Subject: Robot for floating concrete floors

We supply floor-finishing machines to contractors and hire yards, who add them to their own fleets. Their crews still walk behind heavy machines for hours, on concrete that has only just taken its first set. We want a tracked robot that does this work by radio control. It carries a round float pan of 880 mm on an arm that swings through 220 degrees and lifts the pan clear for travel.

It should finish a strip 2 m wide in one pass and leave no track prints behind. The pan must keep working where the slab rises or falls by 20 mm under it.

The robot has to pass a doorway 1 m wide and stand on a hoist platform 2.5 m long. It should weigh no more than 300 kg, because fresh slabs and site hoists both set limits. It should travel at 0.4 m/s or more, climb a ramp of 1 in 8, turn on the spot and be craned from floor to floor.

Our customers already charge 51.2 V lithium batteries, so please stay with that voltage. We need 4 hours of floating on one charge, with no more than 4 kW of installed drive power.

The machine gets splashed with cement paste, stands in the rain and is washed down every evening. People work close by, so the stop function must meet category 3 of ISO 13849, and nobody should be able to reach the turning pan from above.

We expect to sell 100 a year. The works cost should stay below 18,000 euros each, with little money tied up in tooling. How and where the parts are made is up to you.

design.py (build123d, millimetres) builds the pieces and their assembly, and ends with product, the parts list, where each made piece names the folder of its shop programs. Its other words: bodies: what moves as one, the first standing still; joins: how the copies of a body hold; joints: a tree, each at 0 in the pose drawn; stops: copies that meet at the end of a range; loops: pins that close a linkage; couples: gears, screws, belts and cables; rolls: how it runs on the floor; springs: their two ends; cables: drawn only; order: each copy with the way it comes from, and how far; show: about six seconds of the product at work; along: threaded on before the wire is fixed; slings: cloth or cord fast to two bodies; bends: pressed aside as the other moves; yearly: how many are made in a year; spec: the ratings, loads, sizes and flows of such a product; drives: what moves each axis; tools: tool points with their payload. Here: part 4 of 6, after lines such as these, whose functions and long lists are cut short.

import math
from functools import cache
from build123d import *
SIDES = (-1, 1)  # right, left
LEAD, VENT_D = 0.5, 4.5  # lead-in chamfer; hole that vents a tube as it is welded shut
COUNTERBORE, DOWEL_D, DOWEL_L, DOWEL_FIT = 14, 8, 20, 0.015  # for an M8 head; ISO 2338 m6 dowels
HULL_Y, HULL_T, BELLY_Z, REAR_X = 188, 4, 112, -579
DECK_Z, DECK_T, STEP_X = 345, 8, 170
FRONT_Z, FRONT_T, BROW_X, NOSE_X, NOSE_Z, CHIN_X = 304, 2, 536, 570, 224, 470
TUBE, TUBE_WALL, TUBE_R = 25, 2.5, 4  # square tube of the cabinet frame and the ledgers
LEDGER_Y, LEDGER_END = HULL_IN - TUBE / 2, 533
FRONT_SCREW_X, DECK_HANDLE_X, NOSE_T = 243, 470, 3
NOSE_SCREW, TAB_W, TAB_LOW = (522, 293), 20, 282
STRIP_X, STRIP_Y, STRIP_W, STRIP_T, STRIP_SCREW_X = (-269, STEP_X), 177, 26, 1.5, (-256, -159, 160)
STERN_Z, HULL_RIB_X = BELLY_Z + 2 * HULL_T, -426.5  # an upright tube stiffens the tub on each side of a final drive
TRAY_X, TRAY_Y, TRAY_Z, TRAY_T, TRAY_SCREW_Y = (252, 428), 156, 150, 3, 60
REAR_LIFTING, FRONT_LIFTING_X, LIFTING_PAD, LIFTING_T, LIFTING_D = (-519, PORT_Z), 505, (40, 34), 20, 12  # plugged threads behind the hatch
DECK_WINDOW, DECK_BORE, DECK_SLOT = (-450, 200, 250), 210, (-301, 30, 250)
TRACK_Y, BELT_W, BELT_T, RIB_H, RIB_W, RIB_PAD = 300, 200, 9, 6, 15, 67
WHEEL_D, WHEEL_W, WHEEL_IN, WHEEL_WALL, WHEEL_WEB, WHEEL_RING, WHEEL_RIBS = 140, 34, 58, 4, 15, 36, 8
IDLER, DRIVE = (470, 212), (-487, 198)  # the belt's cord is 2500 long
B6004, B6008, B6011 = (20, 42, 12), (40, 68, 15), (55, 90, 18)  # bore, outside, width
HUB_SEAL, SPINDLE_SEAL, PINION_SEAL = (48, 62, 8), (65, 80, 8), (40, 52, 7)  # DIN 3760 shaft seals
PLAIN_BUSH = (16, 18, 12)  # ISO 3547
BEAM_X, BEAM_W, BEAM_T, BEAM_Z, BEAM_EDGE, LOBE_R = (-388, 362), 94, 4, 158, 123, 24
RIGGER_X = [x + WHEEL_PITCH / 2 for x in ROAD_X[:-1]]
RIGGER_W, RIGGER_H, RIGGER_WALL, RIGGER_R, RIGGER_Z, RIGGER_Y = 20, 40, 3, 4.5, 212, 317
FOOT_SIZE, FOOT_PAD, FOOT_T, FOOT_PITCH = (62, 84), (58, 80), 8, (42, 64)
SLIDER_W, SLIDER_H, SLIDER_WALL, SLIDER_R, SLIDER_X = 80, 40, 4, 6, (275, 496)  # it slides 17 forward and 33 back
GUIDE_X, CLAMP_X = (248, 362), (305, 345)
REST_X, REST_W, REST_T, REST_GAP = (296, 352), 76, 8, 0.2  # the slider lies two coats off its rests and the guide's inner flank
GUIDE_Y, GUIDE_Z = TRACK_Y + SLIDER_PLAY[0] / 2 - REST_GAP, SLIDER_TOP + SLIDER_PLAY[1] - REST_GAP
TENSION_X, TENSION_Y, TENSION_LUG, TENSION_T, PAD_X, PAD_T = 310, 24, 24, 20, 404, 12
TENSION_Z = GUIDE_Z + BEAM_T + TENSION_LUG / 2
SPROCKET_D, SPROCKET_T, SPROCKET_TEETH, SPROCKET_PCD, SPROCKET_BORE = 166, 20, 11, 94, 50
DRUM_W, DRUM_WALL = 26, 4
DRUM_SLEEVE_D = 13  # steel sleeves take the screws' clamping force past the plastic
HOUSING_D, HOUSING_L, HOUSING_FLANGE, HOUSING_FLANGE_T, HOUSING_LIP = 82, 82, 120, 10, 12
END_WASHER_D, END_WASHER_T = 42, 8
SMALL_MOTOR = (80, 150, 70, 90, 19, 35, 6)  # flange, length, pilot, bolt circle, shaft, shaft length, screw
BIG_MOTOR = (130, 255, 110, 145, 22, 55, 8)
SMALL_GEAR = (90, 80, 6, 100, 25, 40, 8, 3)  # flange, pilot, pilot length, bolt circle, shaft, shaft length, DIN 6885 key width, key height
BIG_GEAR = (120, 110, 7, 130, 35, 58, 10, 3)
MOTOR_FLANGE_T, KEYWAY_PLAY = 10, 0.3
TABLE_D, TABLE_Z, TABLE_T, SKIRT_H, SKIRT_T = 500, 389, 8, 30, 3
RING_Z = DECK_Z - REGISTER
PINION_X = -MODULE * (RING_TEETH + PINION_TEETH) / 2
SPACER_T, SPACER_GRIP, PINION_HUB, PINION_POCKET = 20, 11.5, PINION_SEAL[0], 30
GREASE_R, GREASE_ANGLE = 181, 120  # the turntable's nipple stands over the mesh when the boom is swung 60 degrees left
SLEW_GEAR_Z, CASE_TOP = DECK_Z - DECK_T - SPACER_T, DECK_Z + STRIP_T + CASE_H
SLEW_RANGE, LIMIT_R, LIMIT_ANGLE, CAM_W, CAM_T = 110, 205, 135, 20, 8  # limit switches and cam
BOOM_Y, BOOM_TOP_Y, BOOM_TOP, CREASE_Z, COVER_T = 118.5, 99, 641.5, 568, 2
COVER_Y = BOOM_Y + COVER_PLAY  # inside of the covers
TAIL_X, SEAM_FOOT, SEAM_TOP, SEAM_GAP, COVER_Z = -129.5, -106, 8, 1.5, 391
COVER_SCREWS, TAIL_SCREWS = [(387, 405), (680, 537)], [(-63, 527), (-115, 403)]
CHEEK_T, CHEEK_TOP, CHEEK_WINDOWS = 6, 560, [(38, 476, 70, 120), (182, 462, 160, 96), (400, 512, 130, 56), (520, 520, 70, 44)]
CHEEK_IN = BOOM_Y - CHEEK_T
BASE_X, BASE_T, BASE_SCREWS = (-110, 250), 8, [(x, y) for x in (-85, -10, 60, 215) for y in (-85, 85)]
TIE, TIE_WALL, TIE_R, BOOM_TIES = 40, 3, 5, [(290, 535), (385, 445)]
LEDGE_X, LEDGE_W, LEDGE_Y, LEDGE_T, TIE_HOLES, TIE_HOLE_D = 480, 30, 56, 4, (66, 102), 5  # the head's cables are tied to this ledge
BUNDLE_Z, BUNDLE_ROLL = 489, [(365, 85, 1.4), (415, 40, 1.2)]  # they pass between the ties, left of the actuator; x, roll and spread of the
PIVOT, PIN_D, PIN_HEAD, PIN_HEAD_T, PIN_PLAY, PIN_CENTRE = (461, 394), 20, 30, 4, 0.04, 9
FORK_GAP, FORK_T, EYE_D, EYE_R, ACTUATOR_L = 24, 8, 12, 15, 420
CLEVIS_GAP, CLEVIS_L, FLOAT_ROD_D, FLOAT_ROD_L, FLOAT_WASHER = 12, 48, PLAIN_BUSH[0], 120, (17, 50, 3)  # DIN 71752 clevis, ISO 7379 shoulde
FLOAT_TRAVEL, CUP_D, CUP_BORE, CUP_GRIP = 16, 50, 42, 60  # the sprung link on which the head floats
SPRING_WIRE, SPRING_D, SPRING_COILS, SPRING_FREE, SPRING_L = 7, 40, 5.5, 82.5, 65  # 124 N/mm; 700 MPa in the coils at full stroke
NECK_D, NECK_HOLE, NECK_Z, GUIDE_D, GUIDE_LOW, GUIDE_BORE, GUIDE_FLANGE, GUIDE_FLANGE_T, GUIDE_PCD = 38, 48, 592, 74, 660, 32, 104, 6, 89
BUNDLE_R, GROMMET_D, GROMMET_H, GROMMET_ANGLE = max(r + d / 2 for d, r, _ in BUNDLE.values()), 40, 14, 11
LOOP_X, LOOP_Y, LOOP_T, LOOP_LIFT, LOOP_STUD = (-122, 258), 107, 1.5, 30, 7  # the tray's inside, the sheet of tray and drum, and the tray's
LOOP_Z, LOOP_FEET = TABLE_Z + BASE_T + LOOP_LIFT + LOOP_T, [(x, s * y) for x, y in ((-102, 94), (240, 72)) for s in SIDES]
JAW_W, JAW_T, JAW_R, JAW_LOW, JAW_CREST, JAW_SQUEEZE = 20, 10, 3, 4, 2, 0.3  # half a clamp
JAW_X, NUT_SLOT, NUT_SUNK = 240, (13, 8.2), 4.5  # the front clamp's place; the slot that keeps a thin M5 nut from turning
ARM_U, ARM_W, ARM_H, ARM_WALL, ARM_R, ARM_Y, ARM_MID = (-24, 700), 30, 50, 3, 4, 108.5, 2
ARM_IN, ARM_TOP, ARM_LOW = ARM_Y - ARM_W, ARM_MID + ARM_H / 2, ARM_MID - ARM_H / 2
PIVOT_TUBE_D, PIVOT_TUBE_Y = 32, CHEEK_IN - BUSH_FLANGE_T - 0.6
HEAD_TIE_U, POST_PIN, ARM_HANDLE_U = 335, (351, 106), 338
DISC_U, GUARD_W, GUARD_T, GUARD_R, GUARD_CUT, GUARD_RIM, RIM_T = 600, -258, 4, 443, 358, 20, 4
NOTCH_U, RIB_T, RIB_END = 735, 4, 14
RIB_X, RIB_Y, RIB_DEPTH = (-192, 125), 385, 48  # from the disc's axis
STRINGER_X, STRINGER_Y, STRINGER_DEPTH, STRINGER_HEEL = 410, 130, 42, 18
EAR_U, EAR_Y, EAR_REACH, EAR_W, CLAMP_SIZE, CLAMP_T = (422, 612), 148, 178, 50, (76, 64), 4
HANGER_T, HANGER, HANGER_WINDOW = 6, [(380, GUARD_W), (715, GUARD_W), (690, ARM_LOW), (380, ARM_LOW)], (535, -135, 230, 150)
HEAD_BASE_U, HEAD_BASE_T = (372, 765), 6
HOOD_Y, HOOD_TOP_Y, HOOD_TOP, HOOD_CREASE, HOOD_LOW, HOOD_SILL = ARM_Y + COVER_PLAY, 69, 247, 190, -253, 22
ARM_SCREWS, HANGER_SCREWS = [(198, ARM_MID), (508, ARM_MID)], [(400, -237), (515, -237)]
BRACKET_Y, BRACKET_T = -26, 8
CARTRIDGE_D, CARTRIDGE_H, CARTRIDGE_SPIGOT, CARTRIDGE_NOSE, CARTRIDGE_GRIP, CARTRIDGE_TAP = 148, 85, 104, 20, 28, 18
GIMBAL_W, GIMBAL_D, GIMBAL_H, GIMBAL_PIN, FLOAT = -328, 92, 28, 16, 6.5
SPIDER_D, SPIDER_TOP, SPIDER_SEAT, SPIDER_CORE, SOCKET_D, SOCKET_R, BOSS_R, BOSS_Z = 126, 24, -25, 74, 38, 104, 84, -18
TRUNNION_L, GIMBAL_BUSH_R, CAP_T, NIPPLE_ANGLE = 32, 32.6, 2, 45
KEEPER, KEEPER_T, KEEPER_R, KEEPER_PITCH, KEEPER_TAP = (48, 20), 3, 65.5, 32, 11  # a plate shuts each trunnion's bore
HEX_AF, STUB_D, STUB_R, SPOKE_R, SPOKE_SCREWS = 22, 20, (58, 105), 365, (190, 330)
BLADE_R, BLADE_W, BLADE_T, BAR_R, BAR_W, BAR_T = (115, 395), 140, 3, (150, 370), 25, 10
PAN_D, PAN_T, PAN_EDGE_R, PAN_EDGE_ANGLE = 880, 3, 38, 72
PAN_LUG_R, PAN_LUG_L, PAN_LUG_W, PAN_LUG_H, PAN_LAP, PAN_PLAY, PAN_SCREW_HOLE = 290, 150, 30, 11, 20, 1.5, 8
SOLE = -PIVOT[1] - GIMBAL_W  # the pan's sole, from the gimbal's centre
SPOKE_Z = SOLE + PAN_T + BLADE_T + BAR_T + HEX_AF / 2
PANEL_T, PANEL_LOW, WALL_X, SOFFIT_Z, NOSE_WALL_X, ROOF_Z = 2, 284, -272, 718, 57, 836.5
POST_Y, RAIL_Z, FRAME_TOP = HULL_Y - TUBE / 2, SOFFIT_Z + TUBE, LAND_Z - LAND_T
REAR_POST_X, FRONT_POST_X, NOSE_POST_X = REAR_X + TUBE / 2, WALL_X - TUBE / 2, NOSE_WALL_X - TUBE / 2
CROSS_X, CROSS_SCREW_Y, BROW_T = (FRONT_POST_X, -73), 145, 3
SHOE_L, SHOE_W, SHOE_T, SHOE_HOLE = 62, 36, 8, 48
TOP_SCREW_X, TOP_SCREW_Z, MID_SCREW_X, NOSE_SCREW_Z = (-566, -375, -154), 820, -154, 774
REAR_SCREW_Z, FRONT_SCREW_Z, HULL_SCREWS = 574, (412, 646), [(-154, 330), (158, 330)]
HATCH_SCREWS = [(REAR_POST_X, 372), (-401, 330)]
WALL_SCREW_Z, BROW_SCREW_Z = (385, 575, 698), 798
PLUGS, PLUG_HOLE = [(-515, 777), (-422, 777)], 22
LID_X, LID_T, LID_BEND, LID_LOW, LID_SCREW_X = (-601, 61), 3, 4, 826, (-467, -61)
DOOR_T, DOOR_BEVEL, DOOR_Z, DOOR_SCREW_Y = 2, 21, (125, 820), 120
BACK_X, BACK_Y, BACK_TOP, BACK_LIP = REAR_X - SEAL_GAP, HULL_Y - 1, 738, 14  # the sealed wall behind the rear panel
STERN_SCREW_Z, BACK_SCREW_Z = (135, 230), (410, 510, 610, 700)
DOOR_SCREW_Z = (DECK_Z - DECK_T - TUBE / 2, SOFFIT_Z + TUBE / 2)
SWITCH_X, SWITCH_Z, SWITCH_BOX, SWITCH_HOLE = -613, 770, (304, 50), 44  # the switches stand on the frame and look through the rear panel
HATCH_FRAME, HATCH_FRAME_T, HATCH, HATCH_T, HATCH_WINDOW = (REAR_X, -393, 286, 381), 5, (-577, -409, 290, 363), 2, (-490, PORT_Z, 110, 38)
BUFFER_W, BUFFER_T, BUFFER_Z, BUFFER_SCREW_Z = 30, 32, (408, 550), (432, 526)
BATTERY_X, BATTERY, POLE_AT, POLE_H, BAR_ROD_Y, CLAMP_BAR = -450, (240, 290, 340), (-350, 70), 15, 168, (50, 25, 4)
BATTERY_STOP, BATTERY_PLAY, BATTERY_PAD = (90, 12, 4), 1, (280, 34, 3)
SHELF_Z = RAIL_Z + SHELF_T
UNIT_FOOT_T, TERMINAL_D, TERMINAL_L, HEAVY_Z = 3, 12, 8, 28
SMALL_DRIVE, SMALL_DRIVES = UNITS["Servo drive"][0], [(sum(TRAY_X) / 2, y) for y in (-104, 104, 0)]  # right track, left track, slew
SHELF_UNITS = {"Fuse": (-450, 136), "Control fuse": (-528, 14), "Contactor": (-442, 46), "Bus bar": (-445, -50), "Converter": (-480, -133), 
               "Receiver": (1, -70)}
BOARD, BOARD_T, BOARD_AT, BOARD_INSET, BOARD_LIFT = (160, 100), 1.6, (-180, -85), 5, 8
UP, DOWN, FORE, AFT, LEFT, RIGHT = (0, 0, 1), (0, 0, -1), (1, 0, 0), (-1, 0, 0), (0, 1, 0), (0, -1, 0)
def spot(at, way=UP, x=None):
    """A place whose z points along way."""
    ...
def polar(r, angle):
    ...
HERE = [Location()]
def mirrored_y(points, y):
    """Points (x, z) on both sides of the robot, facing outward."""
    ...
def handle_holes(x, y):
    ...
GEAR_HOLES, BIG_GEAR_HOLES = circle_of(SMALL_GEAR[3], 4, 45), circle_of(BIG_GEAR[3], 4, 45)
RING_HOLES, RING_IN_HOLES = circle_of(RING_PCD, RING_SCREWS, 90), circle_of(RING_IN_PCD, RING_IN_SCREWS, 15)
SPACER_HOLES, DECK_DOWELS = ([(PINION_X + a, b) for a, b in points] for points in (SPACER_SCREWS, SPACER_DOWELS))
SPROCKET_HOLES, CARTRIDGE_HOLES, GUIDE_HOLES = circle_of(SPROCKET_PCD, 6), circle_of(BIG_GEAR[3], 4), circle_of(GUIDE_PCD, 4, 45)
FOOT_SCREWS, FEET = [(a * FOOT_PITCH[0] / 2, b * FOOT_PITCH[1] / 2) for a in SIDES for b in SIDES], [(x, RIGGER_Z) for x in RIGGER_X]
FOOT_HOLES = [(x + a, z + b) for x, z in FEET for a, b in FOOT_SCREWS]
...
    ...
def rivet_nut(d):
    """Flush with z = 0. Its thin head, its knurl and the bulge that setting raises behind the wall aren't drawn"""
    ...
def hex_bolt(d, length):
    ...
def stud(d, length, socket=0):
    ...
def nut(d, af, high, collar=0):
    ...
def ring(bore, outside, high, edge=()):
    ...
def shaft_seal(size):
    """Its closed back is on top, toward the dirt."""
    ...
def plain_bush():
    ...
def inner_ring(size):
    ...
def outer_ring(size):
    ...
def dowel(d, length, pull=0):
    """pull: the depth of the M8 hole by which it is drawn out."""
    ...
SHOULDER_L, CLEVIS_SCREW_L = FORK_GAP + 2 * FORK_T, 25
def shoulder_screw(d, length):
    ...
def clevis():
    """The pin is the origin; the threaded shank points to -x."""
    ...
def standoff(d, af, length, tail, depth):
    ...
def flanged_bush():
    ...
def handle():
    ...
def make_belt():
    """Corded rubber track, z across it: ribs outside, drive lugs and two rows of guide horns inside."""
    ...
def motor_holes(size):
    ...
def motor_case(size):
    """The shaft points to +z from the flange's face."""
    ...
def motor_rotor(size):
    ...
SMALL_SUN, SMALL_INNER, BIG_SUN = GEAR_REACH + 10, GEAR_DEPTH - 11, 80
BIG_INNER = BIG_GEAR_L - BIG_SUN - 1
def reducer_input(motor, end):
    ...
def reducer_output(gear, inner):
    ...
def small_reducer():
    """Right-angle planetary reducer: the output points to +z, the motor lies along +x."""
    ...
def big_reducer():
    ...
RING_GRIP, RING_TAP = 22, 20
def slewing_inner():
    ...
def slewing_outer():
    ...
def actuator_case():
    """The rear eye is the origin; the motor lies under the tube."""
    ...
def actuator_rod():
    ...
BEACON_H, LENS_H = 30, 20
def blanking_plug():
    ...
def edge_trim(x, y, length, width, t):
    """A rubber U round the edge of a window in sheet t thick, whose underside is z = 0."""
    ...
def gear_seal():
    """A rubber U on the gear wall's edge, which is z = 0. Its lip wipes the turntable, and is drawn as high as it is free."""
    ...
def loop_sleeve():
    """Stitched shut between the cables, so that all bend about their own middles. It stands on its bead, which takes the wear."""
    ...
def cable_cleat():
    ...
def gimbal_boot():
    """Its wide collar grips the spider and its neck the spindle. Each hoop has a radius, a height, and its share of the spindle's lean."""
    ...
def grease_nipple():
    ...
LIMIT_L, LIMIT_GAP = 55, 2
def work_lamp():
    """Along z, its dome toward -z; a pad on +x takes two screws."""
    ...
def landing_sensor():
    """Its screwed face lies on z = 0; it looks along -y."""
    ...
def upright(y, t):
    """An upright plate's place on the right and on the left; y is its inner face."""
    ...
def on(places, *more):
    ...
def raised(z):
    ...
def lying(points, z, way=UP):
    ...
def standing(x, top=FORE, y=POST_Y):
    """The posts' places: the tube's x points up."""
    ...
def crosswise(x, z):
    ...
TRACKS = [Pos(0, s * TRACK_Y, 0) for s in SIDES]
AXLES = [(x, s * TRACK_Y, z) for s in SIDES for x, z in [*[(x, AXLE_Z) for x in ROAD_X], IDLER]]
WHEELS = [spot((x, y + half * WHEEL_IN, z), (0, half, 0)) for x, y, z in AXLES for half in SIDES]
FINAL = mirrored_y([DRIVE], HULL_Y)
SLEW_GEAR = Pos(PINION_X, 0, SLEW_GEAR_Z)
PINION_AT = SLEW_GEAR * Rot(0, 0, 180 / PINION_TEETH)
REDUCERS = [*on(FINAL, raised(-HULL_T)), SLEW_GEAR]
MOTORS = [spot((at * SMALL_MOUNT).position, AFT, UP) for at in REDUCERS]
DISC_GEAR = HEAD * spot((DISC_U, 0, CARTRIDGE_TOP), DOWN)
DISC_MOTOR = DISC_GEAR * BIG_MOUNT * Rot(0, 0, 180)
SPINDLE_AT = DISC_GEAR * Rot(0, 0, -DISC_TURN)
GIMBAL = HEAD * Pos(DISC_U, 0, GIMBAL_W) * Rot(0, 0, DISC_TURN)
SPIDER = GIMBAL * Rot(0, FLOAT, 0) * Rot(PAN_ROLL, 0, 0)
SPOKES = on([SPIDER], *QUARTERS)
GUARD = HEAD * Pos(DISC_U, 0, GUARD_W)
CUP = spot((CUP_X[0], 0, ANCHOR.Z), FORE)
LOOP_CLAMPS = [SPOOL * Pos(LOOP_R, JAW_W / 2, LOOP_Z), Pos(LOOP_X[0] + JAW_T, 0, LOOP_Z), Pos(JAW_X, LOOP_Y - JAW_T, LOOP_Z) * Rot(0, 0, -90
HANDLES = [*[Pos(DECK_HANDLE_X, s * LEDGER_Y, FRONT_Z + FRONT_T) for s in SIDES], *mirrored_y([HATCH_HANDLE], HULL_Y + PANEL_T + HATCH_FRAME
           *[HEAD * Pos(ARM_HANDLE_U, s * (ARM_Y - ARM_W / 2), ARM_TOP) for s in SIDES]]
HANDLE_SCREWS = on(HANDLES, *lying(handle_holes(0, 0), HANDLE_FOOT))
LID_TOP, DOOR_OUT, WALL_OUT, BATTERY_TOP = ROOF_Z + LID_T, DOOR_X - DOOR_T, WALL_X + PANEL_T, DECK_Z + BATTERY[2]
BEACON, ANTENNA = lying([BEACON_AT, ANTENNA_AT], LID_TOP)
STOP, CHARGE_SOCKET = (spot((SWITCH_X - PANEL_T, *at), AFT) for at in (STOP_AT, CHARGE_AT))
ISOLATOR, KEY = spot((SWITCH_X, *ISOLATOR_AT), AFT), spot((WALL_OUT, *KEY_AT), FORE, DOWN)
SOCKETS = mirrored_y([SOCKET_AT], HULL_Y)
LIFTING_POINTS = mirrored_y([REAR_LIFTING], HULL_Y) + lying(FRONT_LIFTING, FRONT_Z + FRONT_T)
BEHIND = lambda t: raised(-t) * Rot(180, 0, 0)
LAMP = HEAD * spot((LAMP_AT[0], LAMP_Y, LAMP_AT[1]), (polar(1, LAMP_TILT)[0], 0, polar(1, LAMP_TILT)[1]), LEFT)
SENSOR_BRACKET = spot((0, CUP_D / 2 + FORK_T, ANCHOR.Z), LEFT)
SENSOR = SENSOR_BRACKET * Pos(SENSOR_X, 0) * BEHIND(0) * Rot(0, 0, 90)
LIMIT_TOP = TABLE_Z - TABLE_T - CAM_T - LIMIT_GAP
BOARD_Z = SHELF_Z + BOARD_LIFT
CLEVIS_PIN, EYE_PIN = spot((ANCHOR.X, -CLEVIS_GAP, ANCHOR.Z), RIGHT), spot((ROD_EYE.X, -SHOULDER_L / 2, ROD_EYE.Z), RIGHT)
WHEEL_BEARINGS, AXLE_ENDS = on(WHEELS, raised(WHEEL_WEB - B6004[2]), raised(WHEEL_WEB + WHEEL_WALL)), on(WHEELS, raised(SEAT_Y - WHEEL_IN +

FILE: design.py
HUB_BEARINGS, SPINDLE_BEARINGS = on(FINAL, raised(HUB_SET[1] - B6008[2]), raised(HUB_SET[0])), on([DISC_GEAR], raised(SPINDLE_SET[1] - B6011[2]), raised(SPINDLE_SET[0]))
PIVOT_END = spot((PIVOT[0], BOOM_Y, PIVOT[1]), LEFT)
WASHER_T, WIDE_8, THICK_10, LOCK_T = 1.6, 2, 4, 2
# Where the screws bear that draw the keyed hubs onto the reducers' shafts: both sprockets, the pinion, the spindle
SHAFT_ENDS = [*on(FINAL, raised(HUB_END - 0.3 + END_WASHER_T)), PINION_AT * raised(PINION_KEYED[1] + THICK_10), DISC_GEAR * raised(SPINDLE_KEYED[1] + END_WASHER_T)]


def side_seats(k, s):
    """The rivet nuts of one side's tubes."""
    flank = lambda points, y=HULL_Y: [spot((x, s * y, z), (0, s, 0)) for x, z in points]
    front = lambda x, heights: [spot((x, s * POST_Y, z), FORE) for z in heights]
    back = lambda y, heights: [spot((REAR_X, s * y, z), AFT) for z in heights]
    return {f"Stern post-{k}": back(STERN_Y, STERN_SCREW_Z),
            f"Tray bearer-{k}": lying([at for at in TRAY_SCREWS if at[0] == TRAY_X[k - 1]], TRAY_Z),
            f"Ledger-{k}": lying([(x, s * LEDGER_Y) for x in LEDGER_NUTS], FRONT_Z),
            f"Arm-{k}": on([HEAD], *flank(ARM_SCREWS, ARM_Y), *lying(handle_holes(ARM_HANDLE_U, s * (ARM_Y - ARM_W / 2)), ARM_TOP)),
            f"Rear post-{k}": flank([(REAR_POST_X, REAR_SCREW_Z), HATCH_SCREWS[0]]) + back(POST_Y, BACK_SCREW_Z),
            f"Front post-{k}": flank([(FRONT_POST_X, z) for z in FRONT_SCREW_Z]) + front(WALL_X, WALL_SCREW_Z + BUFFER_SCREW_Z),
            f"Nose post-{k}": flank([(NOSE_POST_X, NOSE_SCREW_Z)]) + front(NOSE_WALL_X, [BROW_SCREW_Z]),
            f"Top rail-{k}": flank([(x, TOP_SCREW_Z) for x in TOP_SCREW_X]) + lying([(x, s * POST_Y) for x in LID_SCREW_X], FRAME_TOP),
            f"Mid rail-{k}": flank([(MID_SCREW_X, RAIL_Z - TUBE / 2)]),
            f"Cross tube-{k}": lying([at for at in SHELF_SCREWS if at[0] == CROSS_X[k - 1]], RAIL_Z)}


# The M5 rivet nuts, by the copy that they are set in
REAR_SEATS = [[spot((REAR_X, s * DOOR_SCREW_Y, z), AFT) for s in SIDES] for z in DOOR_SCREW_Z]
NUT_SEATS = {"Rear tie-1": REAR_SEATS[0], "Rear cross tube-1": REAR_SEATS[1] + lying(SHELF_SCREWS[:2], RAIL_Z), **side_seats(1, -1), **side_seats(2, 1)}

AT = {
    # Hull
    "Tub": HERE, "Deck": [raised(DECK_Z - DECK_T)], "Step plate": [spot((STEP_X - HULL_T, 0, 0), FORE)], "Nose plate": HERE,
    "Ledger": [Pos(0, s * LEDGER_Y, FRONT_Z - TUBE / 2) for s in SIDES], "Rear tie": [crosswise(REAR_POST_X, DOOR_SCREW_Z[0])], "Front deck": HERE,
    "Stern post": standing(REAR_X + RIGGER_H / 2, AFT, STERN_Y), "Hull rib": standing(HULL_RIB_X, y=LEDGER_Y), "Foot pad": on(mirrored_y(FEET, HULL_Y), BEHIND(HULL_T)),
    "Tray bearer": [crosswise(x, TRAY_Z - TUBE / 2) for x in TRAY_X], "Drive tray": [raised(TRAY_Z)],
    "Cable cleat": on(mirrored_y(CLEAT_SCREWS, HULL_Y), BEHIND(HULL_T)), "Cleat screw": mirrored_y(CLEAT_SCREWS, HULL_Y),
    "Gear floor": [raised(DECK_Z)], "Gear wall": [raised(DECK_Z + STRIP_T)], "Gear seal": [raised(CASE_TOP)], "Strip screw": lying(STRIP_SCREWS, DECK_Z + STRIP_T),
    "Front deck screw": lying([(FRONT_SCREW_X, s * LEDGER_Y) for s in SIDES], FRONT_Z + FRONT_T), "Nose screw": mirrored_y([NOSE_SCREW], HULL_Y + FRONT_T),
    "Tray screw": lying(TRAY_SCREWS, TRAY_Z + TRAY_T),
    "Handle": HANDLES, "Handle screw": HANDLE_SCREWS[:4] + HANDLE_SCREWS[8:], "Hatch screw": HANDLE_SCREWS[4:8],
    "Rivet nut": [at for seats in NUT_SEATS.values() for at in seats], "Deck trim": [raised(DECK_Z - DECK_T)],
    "Lifting pad": on(LIFTING_POINTS[:2], BEHIND(HULL_T)) + on(LIFTING_POINTS[2:], BEHIND(FRONT_T)), "Lifting plug": LIFTING_POINTS,
    "Battery stop": [Pos(BATTERY_X, 0, DECK_Z) * turn * spot((BATTERY[k % 2] / 2 + BATTERY_PLAY, 0, 0), FORE) for k, turn in enumerate(QUARTERS)],
    # Running gear
    "Track beam": TRACKS, "Idler guide": [Pos(0, s * GUIDE_Y, 0) for s in SIDES], "Idler slider": on(TRACKS, raised(IDLER[1])), "Push pad": on(TRACKS, spot((PAD_X, 0, 0), FORE)),
    "Slider rest": on(TRACKS, *[spot((x, 0, 0), FORE) for x in REST_X]),
    "Outrigger": [spot((x, s * (HULL_Y + FOOT_T), RIGGER_Z), (s, 0, 0), (0, s, 0)) for s in SIDES for x in RIGGER_X],
    "Outrigger post": [spot((x, s * RIGGER_Y, BEAM_Z), (-s, 0, 0), UP) for s in SIDES for x in RIGGER_X],
    "Locating foot": mirrored_y(FEET[:1], HULL_Y), "Outrigger foot": mirrored_y(FEET[1:], HULL_Y),
    "Foot screw": mirrored_y(FOOT_HOLES, HULL_Y + FOOT_T), "Foot dowel": mirrored_y([FEET[0], FEET[-1]], HULL_Y + FOOT_T - DOWEL_L),
    "Axle": [spot(at, LEFT) for at in AXLES],
    "Tension lug": [spot((TENSION_X, s * (TRACK_Y + TENSION_Y), TENSION_Z), FORE) for s in SIDES],
    "Tension bolt": [spot((PAD_X - 120, s * (TRACK_Y + TENSION_Y), TENSION_Z), AFT) for s in SIDES],
    "Tension nut": [spot((TENSION_X, s * (TRACK_Y + TENSION_Y), TENSION_Z), AFT) for s in SIDES],
    "Clamp screw": mirrored_y([(x, IDLER[1]) for x in CLAMP_X], TRACK_Y + SLIDER_W / 2 + 8),
    "Wheel": WHEELS, "Wheel bearing inner": WHEEL_BEARINGS, "Wheel bearing outer": WHEEL_BEARINGS, "Wheel spacer": on(WHEELS, raised(WHEEL_WEB)),
    "Axle washer": [*AXLE_ENDS, PIVOT_END], "Axle screw": on([*AXLE_ENDS, PIVOT_END], raised(WIDE_8)),
    "Belt": on(TRACKS, spot((0, 0, 0), RIGHT)),
    "Drive housing": FINAL, "Housing screw": on(FINAL, *lying(GEAR_HOLES, HOUSING_FLANGE_T)),
    "Hub bearing inner": HUB_BEARINGS, "Hub bearing outer": HUB_BEARINGS,
    "Hub spacer": on(FINAL, raised(HUB_SET[0] + B6008[2])), "Hub seal": on(FINAL, raised(HOUSING_L - HUB_SEAL[2])),
    "Sprocket hub": FINAL, "Sprocket": on(FINAL, raised(SPROCKET_IN) * Rot(0, 0, 180)), "Drum": on(FINAL, BEHIND(-SPROCKET_IN), raised(SPROCKET_IN + SPROCKET_T)),
    "Drum sleeve": on(FINAL, *lying(SPROCKET_HOLES, HUB_FACE), *lying(SPROCKET_HOLES, HUB_END - DRUM_WALL)),
    "Sprocket washer": on(FINAL, *lying(SPROCKET_HOLES, HUB_END)), "Sprocket screw": on(FINAL, *lying(SPROCKET_HOLES, HUB_END + WASHER_T)),
    "End washer": [*on(FINAL, raised(HUB_END - 0.3)), DISC_GEAR * raised(SPINDLE_KEYED[1])], "Lock washer": SHAFT_ENDS, "Hub screw": on(SHAFT_ENDS[:2], raised(LOCK_T)),
    # The three like drives: right track, left track, slew
    "Reducer": REDUCERS, "Reducer output": [*REDUCERS[:2], PINION_AT], "Reducer input": MOTORS, "Motor": MOTORS, "Motor rotor": MOTORS,
    "Motor screw": on(MOTORS, *lying(motor_holes(SMALL_MOTOR), -MOTOR_FLANGE_T, DOWN)),
    # Slew
    "Reducer spacer": [SLEW_GEAR], "Reducer screw": on([SLEW_GEAR], *lying(GEAR_HOLES, SPACER_GRIP)), "Spacer screw": lying(SPACER_HOLES, DECK_Z),
    "Spacer dowel": lying(DECK_DOWELS, DECK_Z - DOWEL_L), "Pinion seal": [Pos(PINION_X, 0, DECK_Z - PINION_SEAL[2])],
    "Pinion": [PINION_AT], "Pinion washer": [PINION_AT * raised(PINION_KEYED[1])],
    "Pinion screw": [SHAFT_ENDS[2] * raised(LOCK_T)], "Slewing ring inner": [raised(RING_Z)], "Slewing ring outer": [raised(RING_Z)],
    "Inner ring screw": lying(RING_IN_HOLES, RING_Z + RING_GRIP), "Turntable": [raised(TABLE_Z - TABLE_T)], "Skirt": [raised(TABLE_Z - TABLE_T - SKIRT_H)],
    "Limit cam": [raised(TABLE_Z - TABLE_T - CAM_T)], "Turntable screw": lying(RING_HOLES, TABLE_Z), "Limit switch": lying(LIMIT_HOLES, LIMIT_TOP), "Limit nut": lying(LIMIT_HOLES, DECK_Z),
    # Boom
    "Boom cheek": upright(CHEEK_IN, CHEEK_T), "Boom base": [raised(TABLE_Z)], "Boom tie": [crosswise(*at) for at in BOOM_TIES], "Anchor lug": upright(CUP_D / 2, FORK_T),
    "Float guide": [CUP], "Float spring": [CUP], "Float bush": on([CUP], raised(SPRING_L + LEAD), raised(CUP_L - PLAIN_BUSH[2] - LEAD)), "Float washer": [CUP * raised(-FLOAT_WASHER[2])],
    "Float rod": [CUP * BEHIND(FLOAT_WASHER[2])], "Clevis": [Pos(ANCHOR)], "Clevis screw": [CLEVIS_PIN],
    "Cable ledge": [Pos(LEDGE_X, 0, BUNDLE_Z - BUNDLE_R - LEDGE_T)], "Sensor bracket": [SENSOR_BRACKET], "Landing sensor": [SENSOR],
    "Loop tray": [raised(LOOP_Z)], "Loop standoff": lying(LOOP_FEET, TABLE_Z + BASE_T), "Loop tray screw, thread lock": lying(LOOP_FEET, LOOP_Z),
    "Loop drum": [SPOOL], "Loop hub": [SPOOL], "Loop hub screw, thread lock": on([SPOOL], *COLLAR_SCREWS), "Loop sleeve": [raised(LOOP_Z)], "Loop clamp": on(LOOP_CLAMPS, Rot(0, 0, 180), *HERE),
    "Loop screw, thread lock": on(LOOP_CLAMPS, *[spot((-JAW_T - LOOP_T, 0, z), AFT) for z in JAW_SCREW_Z]),
    "Loop nut": on(LOOP_CLAMPS, *[spot((JAW_T - NUT_SUNK, 0, z), FORE) for z in JAW_SCREW_Z]),
    "Boom screw": lying(BASE_SCREWS, TABLE_Z + BASE_T), "Boom roof": HERE, "Right boom side": upright(COVER_Y, COVER_T)[:1], "Left boom side": upright(COVER_Y, COVER_T)[1:],
    "Tail roof": HERE, "Tail side": upright(COVER_Y, COVER_T), "Tail end": [spot((TAIL_X - COVER_T, 0, 0), FORE)], "Cover screw": mirrored_y(COVER_SCREWS + TAIL_SCREWS, COVER_Y + COVER_T),
    "Name plate": upright(COVER_Y + COVER_T, COVER_T)[:1], "Plate screw": mirrored_y(PLATE_HOLES, COVER_Y + 2 * COVER_T)[:4],
    "Actuator": [ACTUATOR], "Actuator rod": [ACTUATOR], "Eye screw": [EYE_PIN], "Eye nut": [CLEVIS_PIN * BEHIND(CLEVIS_SCREW_L), EYE_PIN * BEHIND(SHOULDER_L)],
    "Pivot pin": mirrored_y([PIVOT], BOOM_Y)[:1],
    # Head
    "Arm": [HEAD * Pos(0, s * (ARM_Y - ARM_W / 2), ARM_MID) for s in SIDES], "Pivot tube": [HEAD * spot((0, 0, 0), LEFT)], "Pivot bush": on([HEAD], *mirrored_y([(0, 0)], PIVOT_TUBE_Y)),
    "Head tie": [HEAD * crosswise(HEAD_TIE_U, ARM_MID)], "Lift post": on([HEAD], *upright(FORK_GAP / 2, FORK_T)), "Hanger": on([HEAD], *upright(ARM_Y - HANGER_T, HANGER_T)),
    "Head base": [HEAD * raised(GUARD_W - HEAD_BASE_T)], "Lamp bracket": [HEAD * spot((0, BRACKET_Y + BRACKET_T, 0), RIGHT)], "Work lamp": [LAMP],
    "Bracket screw": [HEAD * spot((u, BRACKET_Y + BRACKET_T, w), LEFT) for u, w in LAMP_HOLES] + on([SENSOR_BRACKET], *lying(SENSOR_HOLES, BRACKET_T)),
    "Hood side": on([HEAD], *upright(HOOD_Y, COVER_T)), "Hood roof": [HEAD], "Hood front": [HEAD], "Hood back": [HEAD], "Hood screw": on([HEAD], *mirrored_y(ARM_SCREWS + HANGER_SCREWS, HOOD_Y + COVER_T)),
    "Guard": [GUARD], "Guard rim": [GUARD], "Guard rib": [GUARD * spot((x - RIB_T / 2, 0, 0), FORE) for x in RIB_X], "Guard stringer": on([GUARD], *upright(STRINGER_Y - RIB_T / 2, RIB_T)),
    "Guard clamp": on([HEAD], *lying(EAR_HOLES, GUARD_W + GUARD_T)), "Guard screw": on([HEAD], *lying(EAR_HOLES, GUARD_W + GUARD_T + CLAMP_T)),
    "Disc reducer": [DISC_GEAR], "Disc reducer output": [SPINDLE_AT], "Disc reducer input": [DISC_MOTOR], "Disc motor": [DISC_MOTOR], "Disc motor rotor": [DISC_MOTOR],
    "Disc motor screw": on([DISC_MOTOR], *lying(motor_holes(BIG_MOTOR), -MOTOR_FLANGE_T, DOWN)), "Spindle housing": [DISC_GEAR],
    "Spindle bearing inner": SPINDLE_BEARINGS, "Spindle bearing outer": SPINDLE_BEARINGS,
    "Spindle spacer": [DISC_GEAR * raised(SPINDLE_SET[0] + B6011[2])], "Spindle seal": [DISC_GEAR * raised(CARTRIDGE_END - SPINDLE_SEAL[2])],
    "Disc reducer screw": on([DISC_GEAR], *lying(BIG_GEAR_HOLES, CARTRIDGE_GRIP)), "Cartridge screw": on([DISC_GEAR], *lying(CARTRIDGE_HOLES, CARTRIDGE_H + HEAD_BASE_T)),
    "Spindle": [SPINDLE_AT], "Spindle screw": [SHAFT_ENDS[3] * raised(LOCK_T)], "Gimbal ring": [GIMBAL * Rot(0, FLOAT, 0)], "Gimbal pin": [GIMBAL * spot((0, -45, 0), LEFT)],
    "Spider": [SPIDER], "Trunnion pin": on(SPOKES[::2], spot((KEEPER_R - TRUNNION_L, 0, 0), FORE)), "Spider arm": on(SPOKES, spot((0, 0, SPOKE_Z), FORE)),
    "Trunnion keeper": on([SPIDER], *KEEPERS), "Trunnion screw": on(on([SPIDER], *KEEPERS), *lying(KEEPER_HOLES, KEEPER_T)),
    "Gimbal bush": on([GIMBAL * Rot(0, FLOAT, 0) * turn for turn in QUARTERS], spot((GIMBAL_BUSH_R, 0, 0), FORE)),
    "Gimbal boot": [SPIDER], "Spider cap": [SPIDER * raised(SPIDER_SEAT)], "Grease nipple": [SPIDER * NIPPLE, Pos(*polar(GREASE_R, GREASE_ANGLE), TABLE_Z)],
    "Arm set screw": on(SPOKES, Pos(BOSS_R, 0, SPOKE_Z + STUB_D / 2 + 16)), "Arm nut": on(SPOKES, Pos(BOSS_R, 0, BOSS_Z)),
    "Blade": on(SPOKES, raised(SOLE + PAN_T)), "Blade bar": on(SPOKES, raised(SOLE + PAN_T + BLADE_T)), "Blade screw": on(SPOKES, *lying([(r, 0) for r in SPOKE_SCREWS], SPOKE_Z + HEX_AF / 2)),
    "Pan": [SPIDER * raised(SOLE)], "Pan lug": on(SPOKES, Pos(PAN_LUG_R, BLADE_W / 2, SOLE + PAN_T)), "Pan screw": on(SPOKES, Pos(PAN_LUG_R, PAN_SCREW_Y, SOLE + PAN_T + PAN_LUG_H)),
    # Cabinet
    "Rear post": standing(REAR_POST_X, AFT), "Front post": standing(FRONT_POST_X), "Nose post": standing(NOSE_POST_X), "Top rail": [Pos(0, s * POST_Y, FRAME_TOP - TUBE / 2) for s in SIDES],
    "Mid rail": [Pos(0, s * POST_Y, RAIL_Z - TUBE / 2) for s in SIDES], "Cross tube": [crosswise(x, RAIL_Z - TUBE / 2) for x in CROSS_X], "Rear cross tube": [crosswise(REAR_POST_X, RAIL_Z - TUBE / 2)],
    "Post shoe": [spot((x, s * (HULL_Y - SHOE_W / 2), DECK_Z), UP, way) for x, way in ((REAR_X, FORE), (WALL_X, AFT)) for s in SIDES], "Shoe screw": lying(SHOE_HOLES, POST_FOOT),
    "Side panel": upright(HULL_Y, PANEL_T), "Panel screw": mirrored_y(PANEL_SCREWS, HULL_Y + PANEL_T), "Blanking plug": mirrored_y(PLUGS, HULL_Y + PANEL_T),
    "Hatch frame": upright(HULL_Y + PANEL_T, HATCH_FRAME_T), "Hatch": upright(HULL_Y + PANEL_T + HATCH_FRAME_T, HATCH_T), "Hatch frame screw": mirrored_y(HATCH_SCREWS, HULL_Y + PANEL_T + HATCH_FRAME_T),
    "Front wall": HERE, "Wall screw": [spot((x + PANEL_T, s * POST_Y, z), FORE) for s in SIDES for x, z in [*[(WALL_X, z) for z in WALL_SCREW_Z], (NOSE_WALL_X, BROW_SCREW_Z)]],
    "Buffer": [Pos(WALL_OUT, s * POST_Y, 0) for s in SIDES], "Buffer screw": [spot((WALL_OUT + BUFFER_GRIP, s * POST_Y, z), FORE) for s in SIDES for z in BUFFER_SCREW_Z],
    "Cable guide": HERE, "Cable grommet": [Rot(0, 0, GROMMET_ANGLE) * raised(GROMMET_Z)], "Guide screw": lying(GUIDE_HOLES, SOFFIT_Z - PANEL_T, DOWN), "Guide nut": lying(GUIDE_HOLES, SOFFIT_Z + GUIDE_FLANGE_T),
    "Lid": HERE, "Lid seal": HERE, "Lid rim": [raised(FRAME_TOP)], "Brow bar": [spot((NOSE_WALL_X - BROW_T, 0, 0), FORE)], "Lid spacer": lying(LID_SCREWS, FRAME_TOP),
    "Lid screw": lying(LID_SCREWS, LID_TOP), "Rear panel": HERE, "Wall spacer": [spot((REAR_X, *at), AFT) for at in BACK_SCREWS + DOOR_SCREWS],
    "Rear wall": HERE, "Wall seal": HERE, "Rear wall screw": [spot((BACK_X - PANEL_T, *at), AFT) for at in BACK_SCREWS],
    "Switch plate": [spot((REAR_X - PANEL_T, 0, 0), FORE)], "Switch box": [spot((REAR_X - PANEL_T, 0, SWITCH_Z), AFT)],
    "Rear standoff": [spot((BACK_X - PANEL_T, *at), AFT) for at in DOOR_SCREWS], "Rear screw": [spot((DOOR_OUT, *at), AFT) for at in DOOR_SCREWS],

    # Electrics
    "Battery": [Pos(BATTERY_X, 0, DECK_Z)], "Battery pad": [crosswise(BATTERY_X, BATTERY_TOP)], "Battery bar": [crosswise(BATTERY_X, BATTERY_TOP + BATTERY_PAD[2])],
    "Battery rod": lying([(BATTERY_X, s * BAR_ROD_Y) for s in SIDES], DECK_Z - DECK_T + 370),
    "Battery nut": lying([(BATTERY_X, s * BAR_ROD_Y) for s in SIDES], BATTERY_TOP + BATTERY_PAD[2] + CLAMP_BAR[2]),
    "Electrical panel": [raised(RAIL_Z)], "Shelf screw": lying(SHELF_SCREWS, SHELF_Z), **{name: lying([at], SHELF_Z) for name, at in SHELF_UNITS.items()},
    "Unit screw": lying(UNIT_HOLES, SHELF_Z + UNIT_FOOT_T), "Unit nut": lying(DRIVE_HOLES, TRAY_Z + TRAY_T) + lying(UNIT_HOLES, SHELF_Z), "Riser trim": [raised(RAIL_Z)], "Neck trim": [raised(RAIL_Z)],
    "Servo drive": lying(SMALL_DRIVES, TRAY_Z + TRAY_T), "Drive screw": lying(DRIVE_HOLES, TRAY_Z + TRAY_T + UNIT_FOOT_T),
    "Controller board": lying([BOARD_AT], BOARD_Z), "Board standoff": on(lying([BOARD_AT], SHELF_Z), *lying(BOARD_HOLES, 0)), "Board screw": on(lying([BOARD_AT], BOARD_Z), *lying(BOARD_HOLES, BOARD_T)),
    "Beacon": [BEACON], "Beacon lens": [BEACON * raised(BEACON_H)], "Antenna": [ANTENNA], "Stop button": [STOP], "Isolator": [ISOLATOR], "Key switch": [KEY], "Socket": SOCKETS, "Charge socket": [CHARGE_SOCKET],
    "Panel nut": [*on(SOCKETS, BEHIND(HULL_T)), KEY * BEHIND(PANEL_T), *on([BEACON, ANTENNA], BEHIND(LID_T)), *on([STOP, CHARGE_SOCKET], BEHIND(PANEL_T)), ISOLATOR * raised(PANEL_T)],
}

# Standard, size and length of the screws. Those in the tub's wall and those of the running gear, the drives, the boom, the head and the buffers are set with medium thread locker.
SCREWS = {
    "Front deck screw": ("ISO7380", 5, 12), "Tray screw": ("ISO7380", 5, 16), "Handle screw": ("ISO4762", 5, 20), "Hatch screw": ("ISO4762", 5, 14), "Foot screw": ("ISO4762", 8, 20),
    "Axle screw": ("ISO7380", 8, 16), "Housing screw": ("ISO4762", 8, 25), "Sprocket screw": ("ISO7380", 8, 40), "Hub screw": ("ISO4762", 10, 110),
    "Motor screw": ("ISO4762", 6, 20), "Reducer screw": ("ISO4762", 8, 25), "Spacer screw": ("ISO4762", 8, 25), "Pinion screw": ("ISO7380", 10, 20), "Inner ring screw": ("ISO4762", 8, 30),
    "Turntable screw": ("ISO7380", 8, 25), "Boom screw": ("ISO4762", 8, 16), "Cover screw": ("ISO7380", 5, 10), "Plate screw": ("ISO7380", 3, 10), "Bracket screw": ("ISO4762", 5, 16),
    "Hood screw": ("ISO7380", 5, 12), "Guard screw": ("ISO7380", 6, 16), "Disc motor screw": ("ISO4762", 8, 20), "Disc reducer screw": ("ISO4762", 8, 40), "Cartridge screw": ("ISO4762", 8, 20),
    "Spindle screw": ("ISO4762", 10, 25), "Blade screw": ("ISO4762", 8, 30), "Pan screw": ("ISO4762", 6, 10), "Shoe screw": ("ISO4762", 8, 16), "Panel screw": ("ISO7380", 5, 12),
    "Hatch frame screw": ("ISO7380", 5, 16), "Wall screw": ("ISO7380", 5, 12), "Buffer screw": ("ISO7380", 5, 25), "Guide screw": ("ISO7380", 5, 16), "Lid screw": ("ISO4762", 5, 20),
    "Rear screw": ("ISO7380", 5, 10), "Shelf screw": ("ISO7380", 5, 12), "Unit screw": ("ISO4762", 4, 12), "Drive screw": ("ISO4762", 4, 12), "Board screw": ("ISO7380", 3, 6),
    "Cleat screw": ("ISO7380", 5, 12), "Strip screw": ("ISO7380", 5, 8), "Rear wall screw": ("ISO7380", 5, 16), "Nose screw": ("ISO7380", 5, 10), "Trunnion screw": ("ISO4762", 6, 12),
    "Loop tray screw, thread lock": ("ISO7380", 5, 10), "Loop screw, thread lock": ("ISO7380", 5, 20), "Loop hub screw, thread lock": ("ISO7380", 5, 12),
}


def screw(name):
    standard, d, length = SCREWS[name]
    return (cap_screw if standard == "ISO4762" else button_screw)(d, length)


if __name__ == "__main__":
    assembly = Compound(children=[
        *[at * make_tub() for at in AT["Tub"]],  # Tub
        *[at * make_deck() for at in AT["Deck"]],  # Deck
        *[at * make_step_plate() for at in AT["Step plate"]],  # Step plate
        *[at * make_nose_plate() for at in AT["Nose plate"]],  # Nose plate
        *[at * make_ledger() for at in AT["Ledger"]],  # Ledger
        *[at * make_rear_tie() for at in AT["Rear tie"]],  # Rear tie
        *[at * make_stern_post() for at in AT["Stern post"]],  # Stern post
        *[at * make_hull_rib() for at in AT["Hull rib"]],  # Hull rib
        *[at * make_foot_pad() for at in AT["Foot pad"]],  # Foot pad
        *[at * make_tray_bearer() for at in AT["Tray bearer"]],  # Tray bearer
        *[at * make_front_deck() for at in AT["Front deck"]],  # Front deck
        *[at * make_drive_tray() for at in AT["Drive tray"]],  # Drive tray
        *[at * screw("Front deck screw") for at in AT["Front deck screw"]],  # Front deck screw
        *[at * screw("Nose screw") for at in AT["Nose screw"]],  # Nose screw
        *[at * screw("Tray screw") for at in AT["Tray screw"]],  # Tray screw
        *[at * cable_cleat() for at in AT["Cable cleat"]],  # Cable cleat
        *[at * screw("Cleat screw") for at in AT["Cleat screw"]],  # Cleat screw
        *[at * make_gear_floor() for at in AT["Gear floor"]],  # Gear floor
        *[at * make_gear_wall() for at in AT["Gear wall"]],  # Gear wall
        *[at * gear_seal() for at in AT["Gear seal"]],  # Gear seal
        *[at * screw("Strip screw") for at in AT["Strip screw"]],  # Strip screw
        *[at * handle() for at in AT["Handle"]],  # Handle
        *[at * screw("Handle screw") for at in AT["Handle screw"]],  # Handle screw
        *[at * screw("Hatch screw") for at in AT["Hatch screw"]],  # Hatch screw
        *[at * rivet_nut(5) for at in AT["Rivet nut"]],  # Rivet nut
        *[at * make_lifting_pad() for at in AT["Lifting pad"]],  # Lifting pad
        *[at * stud(LIFTING_D, 16, 6) for at in AT["Lifting plug"]],  # Lifting plug
        *[at * make_battery_stop() for at in AT["Battery stop"]],  # Battery stop
        *[at * edge_trim(DECK_SLOT[0], 0, *DECK_SLOT[1:], DECK_T) for at in AT["Deck trim"]],  # Deck trim
        *[at * make_track_beam() for at in AT["Track beam"]],  # Track beam
        *[at * make_idler_guide() for at in AT["Idler guide"]],  # Idler guide
        *[at * make_idler_slider() for at in AT["Idler slider"]],  # Idler slider
        *[at * make_push_pad() for at in AT["Push pad"]],  # Push pad
        *[at * make_slider_rest() for at in AT["Slider rest"]],  # Slider rest
        *[at * make_outrigger() for at in AT["Outrigger"]],  # Outrigger
        *[at * make_outrigger_post() for at in AT["Outrigger post"]],  # Outrigger post
        *[at * make_locating_foot() for at in AT["Locating foot"]],  # Locating foot
        *[at * make_outrigger_foot() for at in AT["Outrigger foot"]],  # Outrigger foot
        *[at * screw("Foot screw") for at in AT["Foot screw"]],  # Foot screw
        *[at * dowel(DOWEL_D + DOWEL_FIT, DOWEL_L) for at in AT["Foot dowel"]],  # Foot dowel
        *[at * make_axle() for at in AT["Axle"]],  # Axle
        *[at * make_tension_lug() for at in AT["Tension lug"]],  # Tension lug
        *[at * hex_bolt(10, 120) for at in AT["Tension bolt"]],  # Tension bolt
        *[at * nut(10, 16, 8.4) for at in AT["Tension nut"]],  # Tension nut
        *[at * stud(8, 8, 4) for at in AT["Clamp screw"]],  # Clamp screw
        *[at * make_wheel() for at in AT["Wheel"]],  # Wheel
        *[at * inner_ring(B6004) for at in AT["Wheel bearing inner"]],  # Wheel bearing inner
        *[at * outer_ring(B6004) for at in AT["Wheel bearing outer"]],  # Wheel bearing outer
        *[at * ring(B6004[0] + 0.1, 26, WHEEL_WALL) for at in AT["Wheel spacer"]],  # Wheel spacer
        *[at * ring(8.4, 24, WIDE_8) for at in AT["Axle washer"]],  # Axle washer
        *[at * screw("Axle screw") for at in AT["Axle screw"]],  # Axle screw
        *[at * make_belt() for at in AT["Belt"]],  # Belt
        *[at * make_drive_housing() for at in AT["Drive housing"]],  # Drive housing
        *[at * make_hub_spacer() for at in AT["Hub spacer"]],  # Hub spacer
        *[at * shaft_seal(HUB_SEAL) for at in AT["Hub seal"]],  # Hub seal
        *[at * screw("Housing screw") for at in AT["Housing screw"]],  # Housing screw
        *[at * inner_ring(B6008) for at in AT["Hub bearing inner"]],  # Hub bearing inner
        *[at * outer_ring(B6008) for at in AT["Hub bearing outer"]],  # Hub bearing outer
        *[at * make_sprocket_hub() for at in AT["Sprocket hub"]],  # Sprocket hub
        *[at * make_sprocket() for at in AT["Sprocket"]],  # Sprocket
        *[at * make_drum() for at in AT["Drum"]],  # Drum
        *[at * ring(8.4, DRUM_SLEEVE_D, DRUM_WALL) for at in AT["Drum sleeve"]],  # Drum sleeve
        *[at * ring(8.4, 16, WASHER_T) for at in AT["Sprocket washer"]],  # Sprocket washer
        *[at * screw("Sprocket screw") for at in AT["Sprocket screw"]],  # Sprocket screw
        *[at * make_end_washer() for at in AT["End washer"]],  # End washer
        *[at * ring(10.7, 16.6, LOCK_T) for at in AT["Lock washer"]],  # Lock washer
        *[at * screw("Hub screw") for at in AT["Hub screw"]],  # Hub screw
        *[at * small_reducer() for at in AT["Reducer"]],  # Reducer
        *[at * reducer_output(SMALL_GEAR, SMALL_INNER) for at in AT["Reducer output"]],  # Reducer output
        *[at * reducer_input(SMALL_MOTOR, SMALL_SUN) for at in AT["Reducer input"]],  # Reducer input
        *[at * motor_case(SMALL_MOTOR) for at in AT["Motor"]],  # Motor
        *[at * motor_rotor(SMALL_MOTOR) for at in AT["Motor rotor"]],  # Motor rotor
        *[at * screw("Motor screw") for at in AT["Motor screw"]],  # Motor screw
        *[at * make_reducer_spacer() for at in AT["Reducer spacer"]],  # Reducer spacer
        *[at * screw("Reducer screw") for at in AT["Reducer screw"]],  # Reducer screw
        *[at * screw("Spacer screw") for at in AT["Spacer screw"]],  # Spacer screw
        *[at * dowel(DOWEL_D + DOWEL_FIT, DOWEL_L) for at in AT["Spacer dowel"]],  # Spacer dowel
        *[at * shaft_seal(PINION_SEAL) for at in AT["Pinion seal"]],  # Pinion seal
        *[at * make_pinion() for at in AT["Pinion"]],  # Pinion
        *[at * ring(10.5, 28, THICK_10) for at in AT["Pinion washer"]],  # Pinion washer
        *[at * screw("Pinion screw") for at in AT["Pinion screw"]],  # Pinion screw
        *[at * slewing_inner() for at in AT["Slewing ring inner"]],  # Slewing ring inner
        *[at * slewing_outer() for at in AT["Slewing ring outer"]],  # Slewing ring outer
        *[at * screw("Inner ring screw") for at in AT["Inner ring screw"]],  # Inner ring screw
        *[at * make_turntable() for at in AT["Turntable"]],  # Turntable
        *[at * make_skirt() for at in AT["Skirt"]],  # Skirt
        *[at * make_limit_cam() for at in AT["Limit cam"]],  # Limit cam
        *[at * screw("Turntable screw") for at in AT["Turntable screw"]],  # Turntable screw
        *[at * stud(12, LIMIT_L) for at in AT["Limit switch"]],  # Limit switch
        *[at * nut(12, 17, 4) for at in AT["Limit nut"]],  # Limit nut
        *[at * make_boom_cheek() for at in AT["Boom cheek"]],  # Boom cheek
        *[at * make_boom_base() for at in AT["Boom base"]],  # Boom base
        *[at * make_boom_tie() for at in AT["Boom tie"]],  # Boom tie
        *[at * make_anchor_lug() for at in AT["Anchor lug"]],  # Anchor lug
        *[at * make_float_guide() for at in AT["Float guide"]],  # Float guide
        *[at * plain_bush() for at in AT["Float bush"]],  # Float bush
        *[at * make_float_spring() for at in AT["Float spring"]],  # Float spring
        *[at * ring(*FLOAT_WASHER) for at in AT["Float washer"]],  # Float washer
        *[at * shoulder_screw(FLOAT_ROD_D, FLOAT_ROD_L) for at in AT["Float rod"]],  # Float rod
        *[at * clevis() for at in AT["Clevis"]],  # Clevis
        *[at * shoulder_screw(EYE_D, CLEVIS_SCREW_L) for at in AT["Clevis screw"]],  # Clevis screw
        *[at * make_cable_ledge() for at in AT["Cable ledge"]],  # Cable ledge
        *[at * make_sensor_bracket() for at in AT["Sensor bracket"]],  # Sensor bracket
        *[at * make_loop_tray() for at in AT["Loop tray"]],  # Loop tray
        *[at * standoff(5, 10, LOOP_LIFT, LOOP_STUD, 12) for at in AT["Loop standoff"]],  # Loop standoff
        *[at * screw("Loop tray screw, thread lock") for at in AT["Loop tray screw, thread lock"]],  # Loop tray screw, thread lock
        *[at * make_loop_drum() for at in AT["Loop drum"]],  # Loop drum
        *[at * make_loop_hub() for at in AT["Loop hub"]],  # Loop hub
        *[at * screw("Loop hub screw, thread lock") for at in AT["Loop hub screw, thread lock"]],  # Loop hub screw, thread lock
        *[at * loop_sleeve() for at in AT["Loop sleeve"]],  # Loop sleeve
        *[at * make_loop_clamp() for at in AT["Loop clamp"]],  # Loop clamp
        *[at * screw("Loop screw, thread lock") for at in AT["Loop screw, thread lock"]],  # Loop screw, thread lock
        *[at * nut(5, 8, 2.5) for at in AT["Loop nut"]],  # Loop nut
        *[at * screw("Boom screw") for at in AT["Boom screw"]],  # Boom screw
        *[at * make_boom_roof() for at in AT["Boom roof"]],  # Boom roof
        *[at * make_right_boom_side() for at in AT["Right boom side"]],  # Right boom side
        *[at * make_left_boom_side() for at in AT["Left boom side"]],  # Left boom side
        *[at * make_tail_roof() for at in AT["Tail roof"]],  # Tail roof
        *[at * make_tail_side() for at in AT["Tail side"]],  # Tail side
        *[at * make_tail_end() for at in AT["Tail end"]],  # Tail end
        *[at * screw("Cover screw") for at in AT["Cover screw"]],  # Cover screw
        *[at * make_name_plate() for at in AT["Name plate"]],  # Name plate
        *[at * screw("Plate screw") for at in AT["Plate screw"]],  # Plate screw
        *[at * actuator_case() for at in AT["Actuator"]],  # Actuator
        *[at * actuator_rod() for at in AT["Actuator rod"]],  # Actuator rod
        *[at * shoulder_screw(EYE_D, SHOULDER_L) for at in AT["Eye screw"]],  # Eye screw
        *[at * nut(10, 16, 8.4, 3) for at in AT["Eye nut"]],  # Eye nut
        *[at * make_pivot_pin() for at in AT["Pivot pin"]],  # Pivot pin
        *[at * make_arm() for at in AT["Arm"]],  # Arm
        *[at * make_pivot_tube() for at in AT["Pivot tube"]],  # Pivot tube
        *[at * flanged_bush() for at in AT["Pivot bush"]],  # Pivot bush
        *[at * make_head_tie() for at in AT["Head tie"]],  # Head tie
        *[at * make_lift_post() for at in AT["Lift post"]],  # Lift post
        *[at * make_hanger() for at in AT["Hanger"]],  # Hanger
        *[at * make_head_base() for at in AT["Head base"]],  # Head base
        *[at * make_lamp_bracket() for at in AT["Lamp bracket"]],  # Lamp bracket
        *[at * work_lamp() for at in AT["Work lamp"]],  # Work lamp
        *[at * landing_sensor() for at in AT["Landing sensor"]],  # Landing sensor
        *[at * screw("Bracket screw") for at in AT["Bracket screw"]],  # Bracket screw
        *[at * make_hood_side() for at in AT["Hood side"]],  # Hood side
        *[at * make_hood_roof() for at in AT["Hood roof"]],  # Hood roof
        *[at * make_hood_front() for at in AT["Hood front"]],  # Hood front
        *[at * make_hood_back() for at in AT["Hood back"]],  # Hood back
        *[at * screw("Hood screw") for at in AT["Hood screw"]],  # Hood screw
        *[at * make_guard() for at in AT["Guard"]],  # Guard
        *[at * make_guard_rim() for at in AT["Guard rim"]],  # Guard rim
        *[at * make_guard_rib() for at in AT["Guard rib"]],  # Guard rib
        *[at * make_guard_stringer() for at in AT["Guard stringer"]],  # Guard stringer
        *[at * make_guard_clamp() for at in AT["Guard clamp"]],  # Guard clamp
        *[at * screw("Guard screw") for at in AT["Guard screw"]],  # Guard screw
        *[at * big_reducer() for at in AT["Disc reducer"]],  # Disc reducer
        *[at * reducer_output(BIG_GEAR, BIG_INNER) for at in AT["Disc reducer output"]],  # Disc reducer output
        *[at * reducer_input(BIG_MOTOR, BIG_SUN) for at in AT["Disc reducer input"]],  # Disc reducer input
        *[at * motor_case(BIG_MOTOR) for at in AT["Disc motor"]],  # Disc motor
        *[at * motor_rotor(BIG_MOTOR) for at in AT["Disc motor rotor"]],  # Disc motor rotor
        *[at * screw("Disc motor screw") for at in AT["Disc motor screw"]],  # Disc motor screw
        *[at * make_spindle_housing() for at in AT["Spindle housing"]],  # Spindle housing
        *[at * make_spindle_spacer() for at in AT["Spindle spacer"]],  # Spindle spacer
        *[at * shaft_seal(SPINDLE_SEAL) for at in AT["Spindle seal"]],  # Spindle seal
        *[at * inner_ring(B6011) for at in AT["Spindle bearing inner"]],  # Spindle bearing inner
        *[at * outer_ring(B6011) for at in AT["Spindle bearing outer"]],  # Spindle bearing outer
        *[at * screw("Disc reducer screw") for at in AT["Disc reducer screw"]],  # Disc reducer screw
        *[at * screw("Cartridge screw") for at in AT["Cartridge screw"]],  # Cartridge screw
        *[at * make_spindle() for at in AT["Spindle"]],  # Spindle
        *[at * screw("Spindle screw") for at in AT["Spindle screw"]],  # Spindle screw
        *[at * make_gimbal_ring() for at in AT["Gimbal ring"]],  # Gimbal ring
        *[at * plain_bush() for at in AT["Gimbal bush"]],  # Gimbal bush
        *[at * gimbal_boot() for at in AT["Gimbal boot"]],  # Gimbal boot
        *[at * dowel(GIMBAL_PIN, 90) for at in AT["Gimbal pin"]],  # Gimbal pin
        *[at * make_spider() for at in AT["Spider"]],  # Spider
        *[at * make_spider_cap() for at in AT["Spider cap"]],  # Spider cap
        *[at * grease_nipple() for at in AT["Grease nipple"]],  # Grease nipple
        *[at * dowel(GIMBAL_PIN + DOWEL_FIT, TRUNNION_L, 16) for at in AT["Trunnion pin"]],  # Trunnion pin
        *[at * make_trunnion_keeper() for at in AT["Trunnion keeper"]],  # Trunnion keeper
        *[at * screw("Trunnion screw") for at in AT["Trunnion screw"]],  # Trunnion screw
        *[at * make_spider_arm() for at in AT["Spider arm"]],  # Spider arm
        *[at * stud(10, 16, 5) for at in AT["Arm set screw"]],  # Arm set screw
        *[at * nut(10, 16, 5) for at in AT["Arm nut"]],  # Arm nut
        *[at * make_blade() for at in AT["Blade"]],  # Blade
        *[at * make_blade_bar() for at in AT["Blade bar"]],  # Blade bar
        *[at * screw("Blade screw") for at in AT["Blade screw"]],  # Blade screw
        *[at * make_pan() for at in AT["Pan"]],  # Pan
        *[at * make_pan_lug() for at in AT["Pan lug"]],  # Pan lug
        *[at * screw("Pan screw") for at in AT["Pan screw"]],  # Pan screw
        *[at * make_rear_post() for at in AT["Rear post"]],  # Rear post
        *[at * make_front_post() for at in AT["Front post"]],  # Front post
        *[at * make_nose_post() for at in AT["Nose post"]],  # Nose post
        *[at * make_top_rail() for at in AT["Top rail"]],  # Top rail
        *[at * make_mid_rail() for at in AT["Mid rail"]],  # Mid rail
        *[at * make_cross_tube() for at in AT["Cross tube"]],  # Cross tube
        *[at * make_rear_cross_tube() for at in AT["Rear cross tube"]],  # Rear cross tube
        *[at * make_brow_bar() for at in AT["Brow bar"]],  # Brow bar
        *[at * make_lid_rim() for at in AT["Lid rim"]],  # Lid rim
        *[at * make_post_shoe() for at in AT["Post shoe"]],  # Post shoe
        *[at * screw("Shoe screw") for at in AT["Shoe screw"]],  # Shoe screw
        *[at * make_side_panel() for at in AT["Side panel"]],  # Side panel
        *[at * screw("Panel screw") for at in AT["Panel screw"]],  # Panel screw
        *[at * blanking_plug() for at in AT["Blanking plug"]],  # Blanking plug
